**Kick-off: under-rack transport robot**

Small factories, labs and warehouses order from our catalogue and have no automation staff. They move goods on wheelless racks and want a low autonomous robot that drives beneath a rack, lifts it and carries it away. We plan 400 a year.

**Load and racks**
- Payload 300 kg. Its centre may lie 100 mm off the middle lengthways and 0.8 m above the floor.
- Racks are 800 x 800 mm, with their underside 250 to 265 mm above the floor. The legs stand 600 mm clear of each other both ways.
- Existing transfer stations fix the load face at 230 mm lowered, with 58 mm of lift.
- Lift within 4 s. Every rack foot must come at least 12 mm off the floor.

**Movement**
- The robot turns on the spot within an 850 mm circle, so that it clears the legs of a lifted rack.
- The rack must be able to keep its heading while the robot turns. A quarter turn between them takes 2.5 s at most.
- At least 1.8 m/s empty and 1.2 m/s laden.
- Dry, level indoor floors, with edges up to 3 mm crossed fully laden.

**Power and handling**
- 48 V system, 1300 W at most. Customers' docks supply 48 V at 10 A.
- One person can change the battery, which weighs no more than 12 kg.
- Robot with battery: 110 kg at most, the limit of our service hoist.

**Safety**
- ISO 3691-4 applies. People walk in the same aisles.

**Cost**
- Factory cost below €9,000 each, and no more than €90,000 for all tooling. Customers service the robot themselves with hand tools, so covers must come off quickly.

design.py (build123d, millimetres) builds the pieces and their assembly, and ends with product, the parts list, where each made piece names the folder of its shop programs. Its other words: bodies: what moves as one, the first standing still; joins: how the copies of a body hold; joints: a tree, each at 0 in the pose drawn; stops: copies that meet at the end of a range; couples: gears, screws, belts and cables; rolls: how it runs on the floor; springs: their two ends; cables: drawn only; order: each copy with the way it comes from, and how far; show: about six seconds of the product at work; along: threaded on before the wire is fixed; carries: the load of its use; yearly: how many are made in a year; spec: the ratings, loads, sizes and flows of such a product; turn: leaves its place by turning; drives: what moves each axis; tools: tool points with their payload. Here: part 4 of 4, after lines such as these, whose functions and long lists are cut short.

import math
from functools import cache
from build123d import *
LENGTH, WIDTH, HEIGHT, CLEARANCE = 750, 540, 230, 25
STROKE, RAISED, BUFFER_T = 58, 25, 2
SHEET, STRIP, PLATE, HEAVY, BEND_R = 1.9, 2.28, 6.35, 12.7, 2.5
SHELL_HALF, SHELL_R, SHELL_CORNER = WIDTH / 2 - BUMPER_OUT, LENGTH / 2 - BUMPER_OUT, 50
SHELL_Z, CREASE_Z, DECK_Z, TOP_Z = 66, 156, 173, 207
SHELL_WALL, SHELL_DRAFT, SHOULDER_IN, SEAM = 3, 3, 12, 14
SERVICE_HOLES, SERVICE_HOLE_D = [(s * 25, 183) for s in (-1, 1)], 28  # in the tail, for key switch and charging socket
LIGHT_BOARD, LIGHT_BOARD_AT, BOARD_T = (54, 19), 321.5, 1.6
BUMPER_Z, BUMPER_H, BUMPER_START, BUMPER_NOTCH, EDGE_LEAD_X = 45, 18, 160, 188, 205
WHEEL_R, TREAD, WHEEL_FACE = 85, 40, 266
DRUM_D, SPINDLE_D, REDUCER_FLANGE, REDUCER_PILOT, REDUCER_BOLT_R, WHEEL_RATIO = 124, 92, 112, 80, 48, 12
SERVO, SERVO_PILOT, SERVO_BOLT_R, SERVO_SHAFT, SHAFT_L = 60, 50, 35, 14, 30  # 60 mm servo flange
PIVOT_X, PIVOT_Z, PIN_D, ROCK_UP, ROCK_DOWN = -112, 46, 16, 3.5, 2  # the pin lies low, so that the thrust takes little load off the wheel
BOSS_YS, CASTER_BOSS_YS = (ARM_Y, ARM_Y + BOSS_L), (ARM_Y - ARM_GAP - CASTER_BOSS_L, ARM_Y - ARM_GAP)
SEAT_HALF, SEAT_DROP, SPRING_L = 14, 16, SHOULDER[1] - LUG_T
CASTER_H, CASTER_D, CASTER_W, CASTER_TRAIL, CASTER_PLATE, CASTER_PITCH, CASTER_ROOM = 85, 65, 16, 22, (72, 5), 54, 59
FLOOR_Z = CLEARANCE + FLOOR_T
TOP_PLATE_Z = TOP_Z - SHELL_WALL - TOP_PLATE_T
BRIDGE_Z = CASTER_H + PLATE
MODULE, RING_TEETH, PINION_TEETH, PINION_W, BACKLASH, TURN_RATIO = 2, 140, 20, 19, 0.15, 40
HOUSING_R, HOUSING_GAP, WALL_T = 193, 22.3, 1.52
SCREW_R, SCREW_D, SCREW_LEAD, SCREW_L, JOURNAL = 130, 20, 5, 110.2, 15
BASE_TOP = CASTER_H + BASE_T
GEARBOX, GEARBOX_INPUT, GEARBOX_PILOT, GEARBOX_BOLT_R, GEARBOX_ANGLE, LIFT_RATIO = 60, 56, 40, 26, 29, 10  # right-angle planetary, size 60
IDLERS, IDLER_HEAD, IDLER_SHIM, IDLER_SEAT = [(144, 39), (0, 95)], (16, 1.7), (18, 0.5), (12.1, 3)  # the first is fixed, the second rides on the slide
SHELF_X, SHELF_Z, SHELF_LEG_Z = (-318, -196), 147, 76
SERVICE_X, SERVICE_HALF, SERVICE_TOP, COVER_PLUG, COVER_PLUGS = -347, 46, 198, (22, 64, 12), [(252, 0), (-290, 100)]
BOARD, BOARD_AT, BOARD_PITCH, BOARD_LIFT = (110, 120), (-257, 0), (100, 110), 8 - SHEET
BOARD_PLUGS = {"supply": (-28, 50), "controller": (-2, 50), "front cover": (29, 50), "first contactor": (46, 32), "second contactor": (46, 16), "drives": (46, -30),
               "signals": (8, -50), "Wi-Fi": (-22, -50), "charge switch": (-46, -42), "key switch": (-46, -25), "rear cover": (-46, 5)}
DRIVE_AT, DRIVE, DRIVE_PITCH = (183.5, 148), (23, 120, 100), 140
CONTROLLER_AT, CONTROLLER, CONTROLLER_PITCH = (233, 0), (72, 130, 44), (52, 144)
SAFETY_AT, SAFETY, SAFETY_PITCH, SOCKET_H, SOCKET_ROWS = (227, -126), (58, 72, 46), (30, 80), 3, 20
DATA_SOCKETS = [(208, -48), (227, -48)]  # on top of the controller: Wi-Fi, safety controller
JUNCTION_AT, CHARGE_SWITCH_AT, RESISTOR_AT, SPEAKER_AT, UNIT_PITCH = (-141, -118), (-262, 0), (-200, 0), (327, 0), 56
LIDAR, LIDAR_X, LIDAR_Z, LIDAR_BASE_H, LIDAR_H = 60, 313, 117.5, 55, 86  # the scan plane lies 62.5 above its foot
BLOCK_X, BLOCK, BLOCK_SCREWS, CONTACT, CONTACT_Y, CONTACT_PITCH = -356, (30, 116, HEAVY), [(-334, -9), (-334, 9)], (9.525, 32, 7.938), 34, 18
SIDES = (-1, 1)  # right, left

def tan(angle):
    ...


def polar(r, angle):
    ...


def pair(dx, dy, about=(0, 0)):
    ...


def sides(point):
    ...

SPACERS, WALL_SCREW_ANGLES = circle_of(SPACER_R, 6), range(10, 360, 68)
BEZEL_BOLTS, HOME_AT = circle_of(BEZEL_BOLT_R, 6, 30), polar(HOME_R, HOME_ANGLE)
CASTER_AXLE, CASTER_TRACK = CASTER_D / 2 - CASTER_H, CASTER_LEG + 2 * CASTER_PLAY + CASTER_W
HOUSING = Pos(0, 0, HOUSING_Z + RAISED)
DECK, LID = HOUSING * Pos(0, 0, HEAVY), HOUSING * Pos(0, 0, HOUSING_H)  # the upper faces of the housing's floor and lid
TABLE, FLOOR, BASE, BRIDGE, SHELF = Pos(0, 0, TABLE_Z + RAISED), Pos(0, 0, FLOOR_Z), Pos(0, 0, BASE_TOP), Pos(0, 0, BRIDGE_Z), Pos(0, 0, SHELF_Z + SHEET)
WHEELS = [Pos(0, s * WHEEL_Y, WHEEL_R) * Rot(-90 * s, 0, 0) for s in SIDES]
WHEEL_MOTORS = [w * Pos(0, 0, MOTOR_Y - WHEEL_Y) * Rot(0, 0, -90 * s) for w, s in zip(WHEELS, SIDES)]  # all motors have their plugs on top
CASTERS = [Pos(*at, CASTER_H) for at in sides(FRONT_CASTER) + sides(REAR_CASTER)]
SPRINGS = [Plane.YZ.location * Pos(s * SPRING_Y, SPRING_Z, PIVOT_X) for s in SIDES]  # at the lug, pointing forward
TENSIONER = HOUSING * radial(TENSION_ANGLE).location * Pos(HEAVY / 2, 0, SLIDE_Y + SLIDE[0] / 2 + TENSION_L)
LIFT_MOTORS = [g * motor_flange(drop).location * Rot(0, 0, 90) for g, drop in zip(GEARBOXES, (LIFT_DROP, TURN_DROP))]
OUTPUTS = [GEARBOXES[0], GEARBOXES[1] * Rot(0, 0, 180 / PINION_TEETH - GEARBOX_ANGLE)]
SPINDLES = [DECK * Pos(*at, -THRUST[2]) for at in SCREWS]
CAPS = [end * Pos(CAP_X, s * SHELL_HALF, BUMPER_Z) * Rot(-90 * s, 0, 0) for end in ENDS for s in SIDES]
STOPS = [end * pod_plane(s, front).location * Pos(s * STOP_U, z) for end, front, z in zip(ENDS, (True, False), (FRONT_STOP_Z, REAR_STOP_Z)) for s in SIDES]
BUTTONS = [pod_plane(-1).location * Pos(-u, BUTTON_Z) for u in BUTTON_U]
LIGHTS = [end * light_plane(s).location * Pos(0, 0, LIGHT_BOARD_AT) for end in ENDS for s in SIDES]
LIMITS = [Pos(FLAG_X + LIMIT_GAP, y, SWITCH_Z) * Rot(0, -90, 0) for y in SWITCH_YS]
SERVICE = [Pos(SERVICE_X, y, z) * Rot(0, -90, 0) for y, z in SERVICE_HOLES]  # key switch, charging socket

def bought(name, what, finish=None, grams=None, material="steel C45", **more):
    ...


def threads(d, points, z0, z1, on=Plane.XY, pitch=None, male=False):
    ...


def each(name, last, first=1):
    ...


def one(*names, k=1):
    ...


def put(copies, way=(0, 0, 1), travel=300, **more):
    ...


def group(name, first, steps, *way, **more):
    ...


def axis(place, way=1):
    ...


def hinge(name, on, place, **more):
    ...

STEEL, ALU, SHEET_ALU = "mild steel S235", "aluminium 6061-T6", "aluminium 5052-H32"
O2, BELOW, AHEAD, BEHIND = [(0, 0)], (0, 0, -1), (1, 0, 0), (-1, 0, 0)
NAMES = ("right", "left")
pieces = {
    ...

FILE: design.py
    **bought("Safety controller", "safety controller PL e with two-axis motion monitor (SS1, SLS, SDI), 24 V 6 W: two sin/cos encoder inputs, test pulses, two 8k2 inputs,"
             " two pairs of safe outputs with delay, a ramp output and two field-select pairs", "#d9c21e plastic", 260, "PA6"),
    **bought("Servo drive", "two-axis servo drive 48 V, 2 x 15 A, 30 A peak, CAN, with precharge, quick-stop input, two-channel STO, sin/cos feed-through and separately fed brake outputs", "#26292c paint", 480, ALU),
    **bought("Key switch", "key switch 22 mm, OFF - RUN - RELEASE with spring return, key free at OFF and RUN, three contacts, 24 V 2 A", "chrome", 45, "PA6", threads=threads(22, O2, 0, -12, pitch=1, male=True)),
    **bought("Charging socket", "charging socket 22 mm, touch-proof, 60 V 15 A", "black plastic", 20, "PA6", threads=threads(22, O2, 0, -12, pitch=1, male=True)),
    **bought("Panel nut", "panel nut M22 x 1", "black plastic", 2, "PA6", threads=threads(22, O2, 0, 4, pitch=1)),
    **bought("Cover plug", "latching 10-pole plug and socket on a self-adhesive base, 24 V 3 A", "black plastic", 14, "PA6"),
    **bought("Contactor", "DC contactor 48 V 50 A with mirror contact, coil 24 V 2 W", "black plastic", 140, "PA6"),
    **bought("Junction block", "two-pole distribution block 48 V 100 A", "#8b9094 plastic", 90, "PA6"),
    **bought("Charge switch", "two-pole DC charging contactor 60 V 20 A, coil 24 V 2 W", "black plastic", 90, "PA6"),
    **bought("Brake resistor", "braking resistor 3.9 ohm 100 W, 1 kW for 2 s, aluminium case", "#b99a4a paint", 110, ALU),
    **bought("Speaker", "speaker in enclosure, 8 ohm 3 W", "black plastic", 80, "ABS", threads=threads(4, pair(0, UNIT_PITCH), 0, 11)),
    **bought("Battery", "lithium battery pack 48 V 20 Ah, with protection board, enable loop, thermistor, CAN, guide bushes and folding handle", "#2456a6 paint", 9000, ALU),
    **bought("Battery socket", "floating blind-mate battery connector 48 V 50 A with signal pins", "#d8a31c plastic", 35, "PA6"),
    **bought("Fuse holder", "fuse holder with 58 V fuses, 50 A, 15 A and 5 A, and a return terminal", "#b02a22 plastic", 40, "PA6"),
    **bought("Converter", "DC/DC converter 48 V to 24 V, 150 W", "aluminium", 240, ALU), **bought("Wi-Fi client", "Wi-Fi client with two antennas, 24 V 4 W", "#44505a paint", 170, ALU),
    **bought("Idler shim", "shim ring DIN 988 12 x 18 x 0.5", "steel", 0.6),
    **bought("Contact sleeve", "brass spacer 8 x 4.3 x 30, tinned", "chrome", 9, "brass C360"), **bought("Contact lug", "two-hole cable lug M4, tinned copper", "chrome", 4, "copper"),
    **bought("Contact washer", "DIN137 M4"), **bought("Shelf stud", "STUD M4x10"), **bought("Shelf nut", "ISO4032 M4"),
    **bought("Arch spacer", "nylon spacer 7 x 3.6 x 12", "black plastic", 0.4, "PA6"),
    **bought("Pin clip", "DIN6799 12"), **bought("Dowel", "ISO2338 6x16"), **bought("Home pin", "ISO2338 6x10"),
    **bought("Switch nut", "ISO4035 M8x1"), **bought("Clinch nut", "CLINCH M4"), **bought("Socket nut", "CLINCH M3"), **bought("Hatch insert", "INSERT M4x6"),
    **bought("Tray standoff", "STANDOFF M4x25"), **bought("Board standoff", "STANDOFF M3x8"),
    **bought("Hub screw", "ISO4762 M5x16", "blackened steel"), **bought("Hub cap screw", "ISO7380 M4x8", "#4a5560 paint"),
    **bought("Window screw", "ISO10642 M3x8", "stainless steel"), **bought("Shell screw", "ISO7380 M4x10", "stainless steel"),
    # Every metric screw goes in with medium-strength threadlocker, but for those of the shells and the hatch: they go in dry, with a polyamide patch
    **{name: {"bought": size} for size, names in {
        "ISO4762 M3x8": ("Board screw", "Lidar screw", "Socket screw"), "ISO4762 M4x6": ("Unit screw",), "ISO4762 M4x8": ("Battery screw",),
        "ISO4762 M4x10": ("Camera screw", "Switch screw", "Lidar bracket screw", "Battery pin screw"), "ISO4762 M4x12": ("Deck post screw",), "ISO4762 M4x18": ("Charging block screw",), "ISO4762 M4x40": ("Contact screw",),
        "ISO4762 M5x16": ("Motor screw", "Ball bush screw", "Gearbox screw"), "ISO10642 M5x20": ("Idler screw",), "ISO4026 M6x20": ("Tension screw",), "ISO4026 M6x6": ("Jam screw",),
        "ISO4762 M6x12": ("Caster screw",), "ISO4762 M6x20": ("Reducer screw", "Ball nut screw"), "ISO4762 M6x25": ("Slewing ring screw",), "ISO4762 M8x25": ("Lift base screw",),
        "ISO10642 M4x8": ("Stay screw",), "ISO10642 M4x16": ("Floor screw",), "ISO10642 M4x12": ("Top plate screw",), "ISO10642 M5x12": ("End screw",),
        "ISO10642 M6x20": ("Guide screw", "Table screw"), "ISO10642 M6x45": ("Housing screw",),
        "ISO7380 M4x10": ("Housing wall screw",), "ISO7380 M4x16": ("Hatch screw",),
        "TAPPING 3.5x16": ("Bumper cap screw",), "TAPPING 3.5x22": ("Arch screw",), "TAPPING 2.2x6.5": ("Light screw",)}.items() for name in names},
}

bodies = {"chassis": ["Floor plate-1"]}
joints, couples, drives, stops, springs = [], [], [], [], []
for k, name in enumerate(NAMES, 1):
    bodies[f"{name} rocker"] = (one("Rocker arm", "Pivot boss", "Spring seat", "Spring screw", "Rocker spring", "Wheel reducer", "Wheel motor", k=k) + [f"Rocker buffer-{2 * k}"]
                                + each("Pivot bush", 4 * k, 4 * k - 1) + each("Reducer screw", 6 * k, 6 * k - 5) + each("Motor screw", 4 * k, 4 * k - 3))
    bodies[f"{name} caster arm"] = (one("Caster arm", "Caster boss", "Spring lug", "Rocker foot", k=k) + [f"Caster plate-{k + 2}", f"Rocker buffer-{2 * k - 1}"]
                                    + each("Pivot bush", 4 * k - 2, 4 * k - 3) + each("Caster screw", 4 * k + 8, 4 * k + 5))
    bodies[f"{name} wheel"] = one("Wheel reducer drum", "Wheel hub", "Tyre", "Hub cap", k=k) + each("Hub screw", 12 * k, 12 * k - 11) + each("Hub cap screw", 4 * k, 4 * k - 3)
    bodies[f"{name} rotor"] = one("Wheel motor rotor", "Wheel reducer input", k=k)
    swing = {"way": [0, 1, 0], "range": [-ROCK_UP, ROCK_DOWN], "holds_by": "load"}  # the spring screw lets one arm drop only as far as the other has risen
    joints += [hinge(f"{name} rocker", "chassis", Pos(PIVOT_X, SIDES[k - 1] * sum(BOSS_YS) / 2, PIVOT_Z), **swing, after={f"{name} caster arm": ROCK_DOWN}),
               hinge(f"{name} caster arm", "chassis", Pos(PIVOT_X, SIDES[k - 1] * sum(CASTER_BOSS_YS) / 2, PIVOT_Z), **swing, after={f"{name} rocker": -ROCK_UP}),
               hinge(f"{name} wheel", f"{name} rocker", WHEELS[k - 1] * Pos(0, 0, TREAD / 2), way=[0, 1, 0]),
               hinge(f"{name} rotor", f"{name} rocker", WHEEL_MOTORS[k - 1], way=[0, 1, 0])]
    couples += [{"follows": f"{name} rotor", "drive": f"{name} wheel", "ratio": -WHEEL_RATIO, "between": one("Wheel reducer input", "Wheel reducer drum", k=k), "unit": True}]
    drives += [{"joint": f"{name} wheel", "by": one("Wheel motor", "Wheel motor rotor", k=k), "rated": 14, "peak": 40, "speed": 1350, "brake": True}]
    stops += [{"joint": f"{name} rocker", "at": -ROCK_UP, "between": [f"Rocker buffer-{2 * k}", "Lift base-1"]},
              {"joint": f"{name} rocker", "at": ROCK_DOWN, "between": one("Spring screw", "Spring lug", k=k)},
              {"joint": f"{name} caster arm", "at": -ROCK_UP, "between": one("Spring lug", "Spring screw", k=k)},
              {"joint": f"{name} caster arm", "at": ROCK_DOWN, "between": [f"Rocker buffer-{2 * k - 1}", "Floor plate-1"]}]
    springs += [{"copy": f"Rocker spring-{k}", "from": [f"{name} caster arm", list(SPRINGS[k - 1].position)], "to": [f"{name} rocker", list((SPRINGS[k - 1] * Pos(0, 0, SPRING_L)).position)]}]
for k, place in enumerate(CASTERS, 1):
    bodies[f"caster {k}"] = [f"Caster fork-{k}"]
    joints += [hinge(f"caster {k}", "chassis" if k < 3 else f"{NAMES[k - 3]} caster arm", place * Pos(0, 0, -12))]
    for n, s in zip((2 * k - 1, 2 * k), SIDES):
        bodies[f"caster wheel {n}"] = [f"Caster wheel-{n}"]
        joints += [hinge(f"caster wheel {n}", f"caster {k}", place * Pos(-CASTER_TRAIL, s * CASTER_TRACK / 2, CASTER_AXLE), way=[0, 1, 0])]
bodies["housing"] = (one("Housing floor", "Housing wall", "Housing lid", "Belt", "Lift gearbox", "Lift motor", "Turn gearbox", "Turn motor", "Slewing ring", "Switch flag", "Housing grommet", "Idler slide", "Tension screw", "Jam screw")
                     + each("Guide post", 3) + each("Housing wall screw", 6) + each("Housing spacer", 6) + each("Guide spacer", 3) + each("Housing screw", 6) + each("Guide screw", 3)
                     + each("Screw bearing outer ring", 6) + each("Bearing shim", 3) + each("Idler pin", 2) + each("Idler inner ring", 4) + each("Idler shim", 2) + each("Idler screw", 2) + each("Gearbox screw", 8)
                     + each("Motor screw", 16, 9) + each("Slewing ring screw", 8) + each("Dowel", 2) + each("Camera screw", 8, 5) + each("Switch screw", 4, 3) + ["Rack camera-1", "Proximity switch-3", "Switch nut-5", "Cable saddle-3"])
joints += [{"name": "lift", "type": "slide", "on": "chassis", "moves": "housing", "at": list(HOUSING.position), "axis": [0, 0, 1], "range": [-RAISED, STROKE - RAISED]}]
for k, place in enumerate(SPINDLES, 1):
    bodies[f"screw {k}"] = one("Ball screw", "Screw pulley", "Key", "Upper buffer", k=k) + [c for n in (k, k + 3) for c in one("Screw bearing inner ring", "End washer", "End screw", k=n)]
    joints += [hinge(f"screw {k}", "housing", place)]
    couples += [{"follows": f"screw {k}", "drive": "lift", "ratio": 360 / SCREW_LEAD, "between": one("Ball screw", "Ball nut", k=k), "unit": True}]
for k, at_ in enumerate(IDLERS, 1):
    bodies[f"idler {k}"] = each("Idler outer ring", 2 * k, 2 * k - 1)
    joints += [hinge(f"idler {k}", "housing", DECK * Pos(*at_, HOUSING_GAP / 2))]
    couples += [{"follows": f"idler {k}", "drive": "screw 1", "between": [f"Idler outer ring-{2 * k}", "Screw pulley-1"], "belt": "Belt-1", "crossed": True}]  # it runs on the belt's back
bodies["lift pulley"] = ["Lift gearbox output-1", "Motor pulley-1", "Key-4", "End washer-7", "End screw-7"]
bodies["lift rotor"] = one("Lift motor rotor", "Lift gearbox input")
bodies["table"] = one("Ring gear", "Table", "Home pin", "Index strip", "Window gasket", "Window", "Window ring") + each("Dowel", 4, 3) + each("Table screw", 8) + each("Pad", 4) + each("Window screw", 6)
bodies["pinion"] = ["Turn gearbox output-1", "Pinion shaft-1", "Key-5", "End washer-8", "End screw-8"]
bodies["turn rotor"] = one("Turn motor rotor", "Turn gearbox input")
joints += [hinge("lift pulley", "housing", OUTPUTS[0]), hinge("lift rotor", "housing", LIFT_MOTORS[0]),
           {**hinge("table", "housing", TABLE), "name": "turn"}, hinge("pinion", "housing", OUTPUTS[1]), hinge("turn rotor", "housing", LIFT_MOTORS[1])]
couples += [{"follows": "lift pulley", "drive": "screw 1", "between": ["Motor pulley-1", "Screw pulley-1"], "belt": "Belt-1"},
            {"follows": "lift rotor", "drive": "lift pulley", "ratio": LIFT_RATIO, "between": one("Lift gearbox input", "Lift gearbox output"), "unit": True},
            {"follows": "pinion", "drive": "turn", "ratio": -RING_TEETH / PINION_TEETH, "between": ["Pinion shaft-1", "Ring gear-1"]},
            {"follows": "turn rotor", "drive": "pinion", "ratio": TURN_RATIO, "between": one("Turn gearbox input", "Turn gearbox output"), "unit": True}]
drives += [{"joint": "lift", "by": one("Lift motor", "Lift motor rotor"), "rated": 6500, "peak": 9000, "speed": 20, "brake": True},
           {"joint": "turn", "by": one("Turn motor", "Turn motor rotor"), "rated": 120, "peak": 240, "speed": 60, "brake": True}]

joins = [[copy, "Floor plate-1", "weld"] for copy in one("Rear rib", "Front rib", "Caster bridge") + each("Spine", 2) + each("Pivot lug", 2) + each("Lug tie", 2) + each("Lift post", 6) + each("Rim", 2) + each("Beam gusset", 4)]
for k in (1, 2):
    joins += [[f"Spine-{k}", other, "weld"] for other in one("Rear rib", "Front rib", "Caster bridge")] + [[f"Lug tie-{k}", other, "weld"] for other in one("Post web", "Pivot lug", k=k)]
    joins += [[f"Post web-{k}", other, "weld"] for other in ("Floor plate-1", "Rear rib-1", f"Lift post-{k}")]
    joins += [[f"Bumper beam-{k}", other, "weld"] for other in [f"Rim-{k}"] + each("Beam gusset", 2 * k, 2 * k - 1)]
    for arm, hub, welded, n in (("Caster arm", "Caster boss", ("Spring lug", "Rocker foot"), 2 * k - 1), ("Rocker arm", "Pivot boss", ("Spring seat",), 2 * k)):
        joins += [[copy, f"{arm}-{k}", "weld"] for copy in one(hub, *welded, k=k)] + [[f"Rocker buffer-{n}", f"{arm}-{k}", "glue"]]
        joins += [[bush, f"{hub}-{k}", "press"] for bush in each("Pivot bush", 2 * n, 2 * n - 1)]
    joins += [[f"Tyre-{k}", f"Wheel hub-{k}", "overmould"], [f"Safety edge-{k}", f"Rim-{k}", "glue"], [f"Dowel-{k}", "Slewing ring-1", "press"], [f"Dowel-{k + 2}", "Ring gear-1", "press"]]
    joins += [[piece, ("Front shell-1", "Rear shell-1")[k - 1], "glue"] for piece in (f"Right lens-{k}", f"Left lens-{k}", f"Cover plug-{k}", ("Front panel-1", "Rear panel-1")[k - 1])]
joins += [[copy, other, "weld"] for copy, k in zip(each("Shell stop", 4), (2, 1, 1, 2)) for other in ("Floor plate-1", f"Rim-{k}")]
joins += [[copy, onto, "glue"] for copy, onto in zip(each("Cable saddle", 7), 2 * ["Lift base-1"] + ["Housing floor-1"] + 4 * ["Top plate-1"])]
# The pads are self-adhesive wear parts; they peel off for the table's screws
joins += [[copy, "Table-1", "glue"] for copy in each("Pad", 4) + one("Index strip", "Window gasket")] + [one("Lower buffer", "Ball nut", k=k) + ["glue"] for k in (1, 2, 3)]
# Clinch nuts, studs and standoffs are swaged in, and the inserts are melted in; all stand as pressed
joins += [[copy, into, "press"] for into, copies in {
    "Table-1": ["Home pin-1"], "Top plate-1": each("Clinch nut", 6), "Shelf-1": each("Clinch nut", 10, 7) + each("Board standoff", 4),
    "Battery tray-1": each("Clinch nut", 12, 11) + each("Shelf stud", 4) + each("Tray standoff", 4) + each("Socket nut", 4), "Arch stay-1": ["Clinch nut-13"], "Arch stay-2": ["Clinch nut-14"],
    "Rear panel-1": each("Hatch insert", 4)}.items() for copy in copies]


def caster_steps(k):
    return [put(one("Caster plate", "Caster fork", k=k) + each("Caster wheel", 2 * k, 2 * k - 1), BELOW), put(each("Caster screw", 4 * k, 4 * k - 3), BELOW)]


def rocker_steps(k):
    out = (0, SIDES[k - 1], 0)
    back = (0, -out[1], 0)
    caster_arm = group(f"{NAMES[k - 1]} caster", f"Caster arm-{k}", [
        put(f"Rocker foot-{k}", BELOW), put(f"Spring lug-{k}", AHEAD), put(f"Caster boss-{k}", back), put(f"Pivot bush-{4 * k - 3}", back), put(f"Pivot bush-{4 * k - 2}", out),
        put(f"Rocker buffer-{2 * k - 1}", BELOW), *caster_steps(k + 2)], back)
    return group(f"{NAMES[k - 1]} drive", f"Rocker arm-{k}", [
        put(f"Spring seat-{k}"), put(f"Pivot boss-{k}", out), put(f"Pivot bush-{4 * k - 1}", back), put(f"Pivot bush-{4 * k}", out), put(f"Rocker buffer-{2 * k}"),
        put(one("Wheel reducer", "Wheel reducer input", "Wheel reducer drum", k=k), out), put(each("Reducer screw", 6 * k, 6 * k - 5), back),
        put(one("Wheel motor", "Wheel motor rotor", k=k), back), put(each("Motor screw", 4 * k, 4 * k - 3), back), *caster_arm]) + [
        put(f"Pivot pin-{k}", out), {"put": [f"Pin clip-{k}"], "path": [[-24, 0, 0], [0, 0, 200]]}, put(f"Rocker spring-{k}"), put(f"Spring screw-{k}", BEHIND, 80),
        *group(f"{NAMES[k - 1]} arch", f"Arch stay-{k}", [put(f"Clinch nut-{12 + k}", BELOW), put(f"Arch spacer-{k}", out), put(f"Wheel arch-{k}", out), put(f"Arch screw-{k}", back)]),
        *group(f"{NAMES[k - 1]} tyre", f"Wheel hub-{k}", [{"put": [f"Tyre-{k}"], "in_place": "poured"}], out),  # injection moulded round the hub
        put(each("Hub screw", 12 * k, 12 * k - 11), out), put(f"Hub cap-{k}", out), put(each("Hub cap screw", 4 * k, 4 * k - 3), out)]


def gearmotor_steps(name, k):
    back = axis(LIFT_MOTORS[k - 1], -1)
    return group(f"{name.lower()} gearmotor", one(f"{name} gearbox", f"{name} gearbox input", f"{name} gearbox output"), [
        put(one(f"{name} motor", f"{name} motor rotor"), back), put(each("Motor screw", 4 * k + 8, 4 * k + 5), back), put(f"Key-{k + 3}", Plane(OUTPUTS[k - 1]).x_dir, 60)], BELOW) + [
        put(each("Gearbox screw", 4 * k, 4 * k - 3))]


def idler_steps(k):
    rings = [put(one("Idler inner ring", "Idler outer ring", k=n)) for n in (2 * k - 1, 2 * k)]
    return [put(f"Idler shim-{k}"), *rings, put(f"Idler pin-{k}"), put(f"Idler screw-{k}", BELOW)]


def shell_steps(k, name):
    steps = [put(f"Cover plug-{k}", BELOW, 60)]
    for n, lens in zip((2 * k - 1, 2 * k), ("Right lens", "Left lens")):
        back = axis(LIGHTS[n - 1], -1)
        steps += group(f"light {n}", f"{lens}-{k}", [put(f"Light board-{n}", back, 60), put(each("Light screw", 2 * n, 2 * n - 1), back, 60)], back, 60)
    fittings = [step for n in (2 * k - 1, 2 * k) for step in (put(one("Stop switch", "Stop knob", k=n), axis(STOPS[n - 1]), 80), put(f"Stop nut-{n}", axis(STOPS[n - 1], -1), 80))]
    fittings += [put(each("Push button", 2), axis(BUTTONS[0]), 80), put(each("Button nut", 2), axis(BUTTONS[0], -1), 80)] if k == 1 else [put(each("Hatch insert", 4), AHEAD, 80)]
    return steps + group(f"{name.lower()} controls", f"{name} panel-1", fittings, (AHEAD, BEHIND)[k - 1])


lift_steps = [
    put(each("Ball bush", 3)), put(each("Ball bush screw", 12)), *[put(one("Ball screw", "Ball nut", k=k)) for k in (1, 2, 3)], put(each("Ball nut screw", 12)),
    put(each("Lower buffer", 3)), put(each("Upper buffer", 3), BELOW), put(each("End washer", 6, 4), BELOW), put(each("End screw", 6, 4), BELOW), put(["Floor camera-1"] + each("Cable saddle", 2)), put(each("Camera screw", 4)),
    put("Switch bracket-1"), put(each("Switch screw", 2)), put(each("Proximity switch", 2), BEHIND, 15), put(["Switch nut-1", "Switch nut-3"], BEHIND, 12), put(["Switch nut-2", "Switch nut-4"], AHEAD, 18),
    put(each("Guide post", 3)),
    *group("housing floor", "Housing floor-1", [*gearmotor_steps("Lift", 1), *idler_steps(1), put("Switch flag-1", BELOW), put(each("Switch screw", 4, 3), BELOW),
                                                 put("Housing grommet-1"), put("Cable saddle-3", BELOW)]),
    put(each("Bearing shim", 3)), *[put(one("Screw bearing inner ring", "Screw bearing outer ring", k=k)) for k in (1, 2, 3)], put(each("Key", 3), AHEAD, 12),
    put(each("Screw pulley", 3) + ["Motor pulley-1"]), put("End washer-7"), put("End screw-7"),
    {"put": ["Belt-1"], "in_place": "wound"},  # an endless belt, laid on once the screws are level to one tooth (0.2 of lift)
    *group("tensioner", "Idler slide-1", idler_steps(2)),
    *[put(one("Screw bearing inner ring", "Screw bearing outer ring", k=k)) for k in (4, 5, 6)], put(each("End washer", 3)), put(each("End screw", 3)),
    put(each("Housing spacer", 6) + each("Guide spacer", 3)), put("Housing lid-1"), put(each("Housing screw", 6) + each("Guide screw", 3)),
    *gearmotor_steps("Turn", 2), put("Pinion shaft-1"), put("End washer-8"), put("End screw-8"),
    put(["Rack camera-1", "Proximity switch-3"]), put(each("Camera screw", 8, 5) + ["Switch nut-5"]),
    *group("slewing ring", one("Slewing ring", "Ring gear"), [put(each("Dowel", 2), BELOW), put(each("Dowel", 4, 3))]), put(each("Slewing ring screw", 8)),
    put("Housing wall-1"), *[put(f"Housing wall screw-{k}", (*polar(1, a), 0), 60) for k, a in enumerate(WALL_SCREW_ANGLES, 1)],
    put("Tension screw-1", axis(TENSIONER), 60), put("Jam screw-1", axis(TENSIONER), 60)]

# For service the shells come off from under the raised table, each on one plug. The fuses are behind the battery.
# With a dead lift the rear shell still slides off, its screws uncovered by turning the table; for the front one the table comes off.
order = [
    {"put": ["Floor plate-1"]}, put(each("Spine", 2) + each("Lift post", 6) + each("Pivot lug", 2) + each("Beam gusset", 4)), put(one("Rear rib", "Front rib", "Caster bridge")),
    put(each("Post web", 2)), put(each("Lug tie", 2) + each("Bumper beam", 2)), put("Rim-1", AHEAD), put("Rim-2", BEHIND), put(each("Shell stop", 4)),
    put(each("Rib grommet", 2), AHEAD, 20), put(each("Spine grommet", 2), (0, 1, 0), 20),
    *caster_steps(1), *caster_steps(2),
    {"group": "charging", "steps": [{"put": ["Charging block-1"]}, put(each("Contact sleeve", 4), AHEAD), put(each("Charging contact", 2), BEHIND),
                                    put(each("Contact lug", 2), AHEAD), put(each("Contact washer", 4), AHEAD), put(each("Contact screw", 4), AHEAD)]},
    {"put": ["@charging"], "path": [[28, 0, 0], [0, 0, 200]]}, put(each("Charging block screw", 2)),
    put(each("Servo drive", 2) + each("Contactor", 2) + one("Junction block", "Charge switch", "Brake resistor")), put(each("Unit screw", 14)),
    put("Speaker-1"), put(each("Floor screw", 10, 9), BELOW),
    *rocker_steps(1), *rocker_steps(2), put("Safety edge-1", AHEAD), put("Safety edge-2", BEHIND),
    *[step for k, cap in enumerate(CAPS, 1) for step in (put(f"Bumper cap-{k}", axis(cap)), put(f"Bumper cap screw-{k}", axis(cap)))],
    put("Lidar bracket-1"), put(each("Lidar bracket screw", 2)), put(one("Lidar base", "Lidar hood"), AHEAD), put(each("Lidar screw", 4), BEHIND),
    put(one("Controller", "Safety controller") + each("Deck post", 2)), put(each("Unit screw", 20, 15)), put(each("Deck post screw", 2), BELOW),
    *group("battery bay", "Battery tray-1", [
        put(each("Tray standoff", 4)), put(each("Clinch nut", 12, 11), BELOW), put(each("Shelf stud", 2), (0, 1, 0), 40), put(each("Shelf stud", 4, 3), (0, -1, 0), 40),
        put(each("Socket nut", 4), BEHIND, 40), put(one("Battery socket", "Fuse holder"), AHEAD), put(each("Battery pin", 2), BEHIND), put(each("Socket screw", 4) + each("Battery pin screw", 2), AHEAD),
        *group("shelf", "Shelf-1", [put(each("Clinch nut", 10, 7) + each("Board standoff", 4), BELOW), put(one("Key switch", "Charging socket"), BEHIND), put(each("Panel nut", 2), AHEAD),
                                    put(one("Safety board", "Converter", "Wi-Fi client")), put(each("Board screw", 4) + each("Unit screw", 24, 21))]),
        put(each("Shelf nut", 2), (0, -1, 0)), put(each("Shelf nut", 4, 3), (0, 1, 0))]), put(each("Floor screw", 8, 5), BELOW),
    *group("lift", "Lift base-1", lift_steps), put(each("Lift base screw", 6), BELOW),
    put(each("Top post", 4)), put(each("Floor screw", 4), BELOW), *group("top plate", "Top plate-1", [put(each("Clinch nut", 6) + each("Cable saddle", 7, 4), BELOW)]),
    put(each("Top plate screw", 4) + each("Stay screw", 2)),
    put("Battery-1", BEHIND), put(each("Battery screw", 2)),
    *group("front cover", "Front shell-1", shell_steps(1, "Front")), *group("rear cover", "Rear shell-1", shell_steps(2, "Rear"), BEHIND, 400), put(each("Shell screw", 8)),
    put("Battery hatch-1", BEHIND), put(each("Hatch screw", 4), BEHIND),
    *group("table", "Table-1", [put("Home pin-1", BELOW), put("Window gasket-1"), put("Window-1"), put("Window ring-1"), put(each("Window screw", 6))]),
    put(each("Table screw", 8)), put(each("Pad", 4) + ["Index strip-1"])]


def cable(d, finish, *route):
    """Straight runs through the points, joined by bends of 3.2 diameters. A body's name holds for the points after it."""
    body, spots = "chassis", []
    for item in route:
        if isinstance(item, str):
            body = item
        else:
            spots.append((body, Vector(item)))
    ways = [(b - a).normalized() for (_, a), (_, b) in zip(spots, spots[1:])]
    through = [(*spots[0], ways[0])]
    for (body, p), a, b in zip(spots[1:], ways, ways[1:]):
        cut = 3.2 * d * tan(a.get_angle(b) / 2)
        through += [(body, p - a * cut, a), (body, p + b * cut, b)] if cut > 0.5 else [(body, p, b)]
    return {"d": d, "finish": finish, "through": [[body, [round(v, 2) for v in p], [round(v, 4) for v in way]] for body, p, way in through + [(*spots[-1], ways[-1])]]}


def behind(place, depth, across=0, up=0, z=None):
    """A point behind a fitting, or plumb over that point at the height z."""
    p = (place * Pos(across, up, -depth)).position
    return p.X, p.Y, z or p.Z


def plug(name, z):
    """A socket of the safety board, and the point over it where its cable bends away."""
    x, y = BOARD_AT[0] + BOARD_PLUGS[name][0], BOARD_AT[1] + BOARD_PLUGS[name][1]
    return (x, y, SHELF_Z + SHEET + BOARD_LIFT + BOARD_T), (x, y, z)


def down(x, y, high, low):
    return (x, y, high), (x, y, low)

def lane(s, k, x0, x1):
    """The k-th way past the lift on side s, under the top plate."""
    return [(x, s * LANE_YS[k], LANE_Z) for x in (x0, x1)]


# Supply: battery 48 V 20 Ah, 50 A fuse. The key switch closes the battery's enable loop: at OFF its poles are dead.
# Drives: 48 V, 40 A peak, through two contactors in series, on 6 mm2.
# Control: 24 V 6 A from the converter, whose 5 A fuse lies ahead of the contactors; the safety board fuses it at 4 A and shares it out.
# Brakes: 24 V 1.2 A from the safety board, fused at 2 A, through two relays in series; the drives only switch it off, and never feed it from their bus.
# Charging: 48 V 10 A through the 15 A fuse, from the hand socket, or from the contacts by the charge switch, which parts both poles until docked.
# Each servo drive runs the wheel motor of its side; the left one also runs the lift motor, the right one the turn motor.
# Every motor has a power cable (three phases and 24 V brake) and an encoder cable from its drive.
# The braking resistor hangs on the right drive and takes 800 W at 56 V. CAN links battery, controller and drives, and brings the drives 24 V for their logic.
# The safety controller reads the four stop buttons (two channels in series, each with its own test pulse), the scanner's two safety outputs,
# each safety edge on an 8k2 input of its own, and both wheels' safety encoders, on a lead from each drive's feed-through.
# STO1 and STO2 fall at standstill, after 2.7 s, or as soon as a wheel leaves the ramp; they take the torque off and open the two relays in the brakes' supply.
# So the brakes close on standing motors, unless a drive or the supply has failed.
# After a stop button, an edge or a fault OUT1 and OUT2 fall with them and drop the contactors, and only the reset button restarts the robot.
# After a scanner stop the contactors stay in, and it drives on by itself once the field has been clear for 2 s.
# Each start needs the closed contacts of what was dropped: one check loop through the brakes' relays, one through the contactors and their relays.
# The measured speed chooses the scanner's field, by two pairs of cores in its lead: 0.25 m up to 0.3 m/s, 0.7 to 0.8, 1.8 to 1.5 and 3 m to 2 m/s.
# Each covers the laden stop, 0.15 s of response and 0.15 m more. The shortest is as narrow as the body, so that it passes between rack legs and into stations.
# Backwards, where only the edge guards it, the speed is safely limited to 0.07 m/s: it stops within 5 of the edge's 6 of overtravel.
# Held at RELEASE, the key switch opens a stop channel and feeds the wheel and turn brakes, never the lift's, so that the robot can be pushed.
# Scanner data, cameras, limit and home switches, speaker and Wi-Fi go to the controller; the safety board switches the lights.
# The second button wakes the battery, by two cores that pass through board and controller into the battery's CAN cable.
# Stops, buttons and lights of a cover end in its one plug, whose cable has a loop to spare. Each cable is drawn as one round lead without its plugs
RED, BLUE, ORANGE, GREEN, GREY, YELLOW, LEAD = "#c0281e plastic", "#1d3f8f plastic", "#e07a1c plastic", "#2e8b45 plastic", "#8b9094 plastic", "#d9c21e plastic", "black rubber"
LANE_YS, LANE_Z = (200, 206, 212), TOP_PLATE_Z - 5
LOW, MID, HIGH, BASE_RUN = FLOOR_Z + 10.5, FLOOR_Z + 16, FLOOR_Z + 22, BASE_TOP + 10  # levels of the runs over the floor, and over the lift base
STUD_Z, WHEEL_PLUG_Z, SAFETY_TOP, COVER_PLUG_Z = FLOOR_Z + 38, WHEEL_R + SERVO / 2 + 4, BRIDGE_Z + SAFETY[2] + SOCKET_H, TOP_Z - SHELL_WALL - COVER_PLUG[2]
DRIVE_END, DRIVE_FACE, CONTROLLER_SIDE, CONTROLLER_BACK, JUNCTION_SIDE = 86, 195.5, 71, 193, JUNCTION_AT[1] + 22
DRIVE_TOP, CONTROLLER_TOP, OVER_PLUGS = FLOOR_Z + DRIVE[2] + SOCKET_H, BRIDGE_Z + CONTROLLER[2] + SOCKET_H, 186  # a lead leaves these upright, straight for the 30 of its plug
LOOP_X = 235  # the loops to the lift housing are 173 long, and bend on 4.5 diameters or more over the whole stroke
BACK_ROW, FRONT_ROW = SAFETY_AT[0] - SOCKET_ROWS / 2, SAFETY_AT[0] + SOCKET_ROWS / 2
cables = [
    cable(5, RED, (-152, 70, 113), (-130, 70, 113), (-130, 102, 113), (-148, 102, 113)),  # battery socket to fuse
    cable(5, RED, (-159, 112, 96), (-159, 135, 96), (-159, 135, STUD_Z)),  # fuse to the first contactor
    cable(5, RED, (-141, 135, STUD_Z), (-141, 135, 87), (-141, 95, 87), (-141, 95, STUD_Z)),  # on to the second
    cable(5, RED, (-141, 73, 68), (-141, 60, 68), (-149, 30, 68), (-149, -58, 68), (-149, -80, HIGH), (-149, JUNCTION_SIDE, HIGH)),  # on to the junction block
    cable(5, BLUE, (-152, 54, 106), (-132, 54, 106), (-132, 54, 56), (-148, 22, 56), (-148, -22, 56), (-132, -56, HIGH), (-132, JUNCTION_SIDE, HIGH)),  # return
    cable(5, RED, (-149, JUNCTION_SIDE, LOW), (-149, -65, LOW), (181, -65, LOW), (181, -DRIVE_END, LOW)),  # to the right drive
    cable(5, BLUE, (-132, JUNCTION_SIDE, LOW), (-132, -70, LOW), (175, -70, LOW), (175, -DRIVE_END, LOW)),
    cable(4.5, YELLOW, *plug("drives", 176), (-198, -60, 176), (-187, -137, 176), (-187, -137, LOW), (-172, -60, LOW), (186.5, -60, LOW), (186.5, -DRIVE_END, LOW)),  # ramp, STO and brake supply
    cable(4, LEAD, (-200, -22, LOW), (-200, -55.5, LOW), (191.5, -55.5, LOW), (191.5, -DRIVE_END, LOW)),  # braking resistor
    *[cable(d, finish, (x, -DRIVE_END, z), (x, DRIVE_END, z)) for d, finish, x, z in ((5, RED, 186.5, 53), (5, BLUE, 192, 53), (4.5, YELLOW, 186.5, 60), (4, GREY, 192, 60))],  # all on to the left drive
    cable(4, GREY, (DRIVE_FACE, 100, 110), (216, 100, 110), (216, CONTROLLER_SIDE, 110)),  # CAN to the controller
    *[cable(4, finish, (-318, s * CONTACT_Y, LOW - 4), (-308, s * CONTACT_Y, LOW - 4), (-294, s * 12, LOW), (-284, s * 12, LOW)) for s, finish in zip(SIDES, (RED, BLUE))],  # charging
    cable(4, RED, (-268, 22, LOW - 1), (-268, 67, LOW - 1), (-215, 67, LOW - 1), (-190, 74, MID), (-157, 110, MID), (-157, 110, 86)),
    cable(4, BLUE, (-252, 22, MID), (-252, 58, MID), (-159, 58, MID), (-159, 58, 101)),
    cable(4.5, ORANGE, behind(SERVICE[1], 26), behind(SERVICE[1], 42), (-305, 140, 183), (-305, 140, 108), (-156, 140, 108), (-156, 112, 108)),  # hand socket
    cable(3, BLUE, (-155, 77, 106), (-155, 92, 106)),  # converter
    cable(4.5, LEAD, (-156, 112, 118), (-156, 134, 118), (-222, 134, 118), (-222, 134, 162), (-222, 118, 162)),
    cable(4.5, LEAD, *plug("supply", 187.5), (-285, 80, 187.5), (-285, 80, 172.9)),
    cable(4, LEAD, *plug("Wi-Fi", 188), (-279, -80, 188), (-279, -80, 172.9)),
    cable(4, LEAD, *plug("key switch", SERVICE_HOLES[0][1]), behind(SERVICE[0], 26)),
    cable(3.5, GREY, (-159, 54, 119), (-159, 54, 135), (-150, 72, 139), (-136, 100, 139), (-136, 160, 139), *lane(1, 0, -136, 176), (214, 130, LANE_Z), (214, 130, 122), (214, CONTROLLER_SIDE, 122)),  # battery CAN
    cable(4.5, LEAD, *plug("controller", 178), (-259, 140, 178), *lane(1, 1, -186, 180), (222, 132, LANE_Z), (222, 132, 122), (222, CONTROLLER_SIDE, 122)),
    cable(4.5, GREEN, (-212, -106, 162), (-192, -106, 162), *lane(-1, 0, -150, 176), *down(*DATA_SOCKETS[0], LANE_Z, CONTROLLER_TOP)),  # Wi-Fi
    cable(3, LEAD, *plug("first contactor", 177), (-204, 62, 177), (-187, 130, 177), (-187, 130, MID), (-168, 132, MID)),
    cable(3, LEAD, *plug("second contactor", 171), (-199, 48, 171), (-180, 126, 171), (-180, 126, LOW - 2), (-180, 86, LOW - 2), (-159, 86, LOW - 2)),
    cable(3, LEAD, *plug("charge switch", 172), (-318, -56, 172), (-318, -110, 172), (-298, -138, 172), (-298, -138, LOW + 2), (-274, -50, LOW + 2), (-274, -22, LOW + 2)),
    cable(6, YELLOW, *plug("signals", 187), (-249, -126, 187), *lane(-1, 1, -170, 182), *down(BACK_ROW, -125, LANE_Z, SAFETY_TOP)),  # safety controller
    cable(4.5, GREEN, *down(*DATA_SOCKETS[1], OVER_PLUGS, CONTROLLER_TOP)[::-1], *down(FRONT_ROW, -104, OVER_PLUGS, SAFETY_TOP)),  # its data
    cable(4, GREEN, *down(*sides(DRIVE_AT)[0], OVER_PLUGS, DRIVE_TOP)[::-1], *down(BACK_ROW, -148, OVER_PLUGS, SAFETY_TOP)),  # the wheels' speeds
    cable(4, GREEN, *down(*DRIVE_AT, OVER_PLUGS, DRIVE_TOP)[::-1], (BACK_ROW, 70, OVER_PLUGS), *down(BACK_ROW, -102, OVER_PLUGS, SAFETY_TOP)),
    cable(3, LEAD, (-EDGE_LEAD_X, -SHELL_HALF, BUMPER_Z), (-EDGE_LEAD_X, -250, BUMPER_Z), (-EDGE_LEAD_X, -248, 150), *lane(-1, 2, -186, 188), *down(FRONT_ROW, -136, LANE_Z, SAFETY_TOP)),  # rear edge
    cable(3, LEAD, (EDGE_LEAD_X, -SHELL_HALF, BUMPER_Z), (EDGE_LEAD_X, -244, BUMPER_Z), (256, -206, BUMPER_Z), (256, -206, 114), (242, -190, 114), (242, -163, 114)),  # front edge
    cable(4.5, GREEN, (LIDAR_X, -36, 128.5), (LIDAR_X, -54, 128.5), (273, -54, 124)),  # scanner
    cable(5, YELLOW, (LIDAR_X, -36, 146), (LIDAR_X, -56, 146), (288, -74, 134), (294, -112, 122), (257, -112, 122)),  # its supply, safety outputs and choice of field
    cable(3, LEAD, (327, 38, 70), (327, 52, 70), (327, 52, 106), (273, 52, 106)),  # speaker
    cable(4.5, GREEN, (21, 4, 122), (37, 4, 122), (37, 38, 119), (62, 38, BASE_RUN), (CONTROLLER_BACK, 38, BASE_RUN)),  # floor camera
    cable(4.5, GREEN, "housing", (0, -6, 194), (0, -6, 165), (-80, -6, 165), "chassis", (-80, -30, BASE_RUN), (CONTROLLER_BACK, -30, BASE_RUN)),  # rack camera, in a rolling loop
    cable(3, LEAD, "housing", (*HOME_AT, 212.1), (*HOME_AT, 189), (-4, 6, 189), (-4, 6, 165), (-80, 6, 165), "chassis", (-80, 28, BASE_RUN), (CONTROLLER_BACK, 28, BASE_RUN)),  # home switch, likewise
    *[cable(3, LEAD, behind(switch, 26), behind(switch, depth), (-38, -40, z), (CONTROLLER_BACK, -40, z)) for switch, depth, z in zip(LIMITS, (44, 36), (BASE_RUN - 4, BASE_RUN + 1))],
    cable(5, YELLOW, *plug("front cover", 183), (-228, 135, 183), (-205, 168, 188), (-180, LANE_YS[2], 188), *lane(1, 2, -150, 188), (246, 110, LANE_Z), (246, 110, 141), (246, -60, 141), (246, -60, 175), (246, 0, 175), (246, 0, COVER_PLUG_Z)),
    cable(4, YELLOW, *plug("rear cover", 190), (-240, 10, 190), (-240, 80, 197), (-279, 80, 197)),
    *[cable(3, LEAD, (259, y, COVER_PLUG_Z), (259, y, z), (259, -40, z), *[(*p, z) for p in way], behind(button, 16, z=z), behind(button, 16, up=6.5))
      for button, y, z, way in zip(BUTTONS, (-12, -5), (154, 150), ([(288, -80), (288, -112)], [(290, -72), (318, -78)]))],
]
for k, (s, name) in enumerate(zip(SIDES, NAMES)):
    front_stop, rear_stop, front_light, rear_light = STOPS[k], STOPS[3 - k], LIGHTS[k], LIGHTS[3 - k]
    light_plug = lambda light: [behind(light, 9, z=140), behind(light, 9), behind(light, 0)]
    motor_plug = LIFT_MOTORS[1 - k].position.Z + SERVO / 2 + 4
    cables += [cable(d, finish, f"{name} rocker", (15, s * y, WHEEL_PLUG_Z), (x0, s * y, WHEEL_PLUG_Z), "chassis", (x0 + 48, s * run, 123), (x1, s * run, 123), (x1, s * DRIVE_END, 123))
               for d, finish, y, x0, run, x1 in ((6, ORANGE, 64, 38, 32, 188), (4.5, GREEN, 76, 42, 40, 180))]  # wheel motor
    cables += [cable(d, finish, "housing", (155, s * y, motor_plug), (176, s * y, motor_plug), (LOOP_X, s * y, motor_plug - 24), "chassis", (LOOP_X, s * end, motor_plug - RAISED - 50), (DRIVE_FACE, s * end, motor_plug - RAISED - 50))
               for d, finish, y, end in ((6, ORANGE, 223, 193), (4.5, GREEN, 233, 203))]  # turn or lift motor, in a loop of high-flex cable
    cables += [
        cable(3.5, YELLOW, (259, s * 27, COVER_PLUG_Z), (259, s * 27, 166), behind(front_stop, 44, z=166), behind(front_stop, 44), behind(front_stop, 30)),
        cable(2.5, LEAD, (259, s * 20, COVER_PLUG_Z), (259, s * 20, 161), (252, s * 140, 161), (252, s * 200, 161), *light_plug(front_light)),
        cable(3.5, YELLOW, (-296, 100 + s * 32, 200.5), (-296, s * 146, 200.5), behind(rear_stop, 44, z=170), behind(rear_stop, 44), behind(rear_stop, 30)),
        cable(2.5, LEAD, (-284, 100 + s * 32, 200.5), (-284, s * 142, 200.5), (-254, s * 200, 180), *light_plug(rear_light))]

product = {
    "name": "Lift-type autonomous transport robot, 300 kg",
    "yearly": 400,
    "pieces": pieces, "bodies": bodies, "joins": joins, "joints": joints, "couples": couples, "drives": drives, "order": order, "cables": cables,
    "springs": springs,
    "stops": stops + [{"joint": "lift", "at": -RAISED, "between": ["Housing floor-1", "Lower buffer-1"]}, {"joint": "lift", "at": STROKE - RAISED, "between": ["Upper buffer-1", "Ball nut-1"]}],
    "rolls": {"along": [1, 0, 0], "wheels": [[f"{name} wheel", f"Tyre-{k}"] for k, name in enumerate(NAMES, 1)] + [[f"caster wheel {k}", f"Caster wheel-{k}"] for k in range(1, 9)]},
    "tools": [{"on": "Table-1", "at": [0, 0, HEIGHT + RAISED], "payload_kg": 300}],
    "carries": [{"on": each("Pad", 4), "newtons": 2940}],
    "show": [{"move": {"lift": -RAISED}, "seconds": 0.8}, {"light": True, "seconds": 0.2}, {"move": {"roll": 300}, "seconds": 1.2}, {"move": {"lift": STROKE - RAISED}, "seconds": 1.5},
             {"move": {"turn": 180}, "seconds": 1.8}, {"move": {"roll": 0}, "seconds": 1.2}, {"move": {"lift": 0}, "seconds": 0.8}],
    "spec": {"size": [LENGTH, WIDTH, HEIGHT + RAISED], "grams": 92000, "volts": 48, "watts": 1300},
}
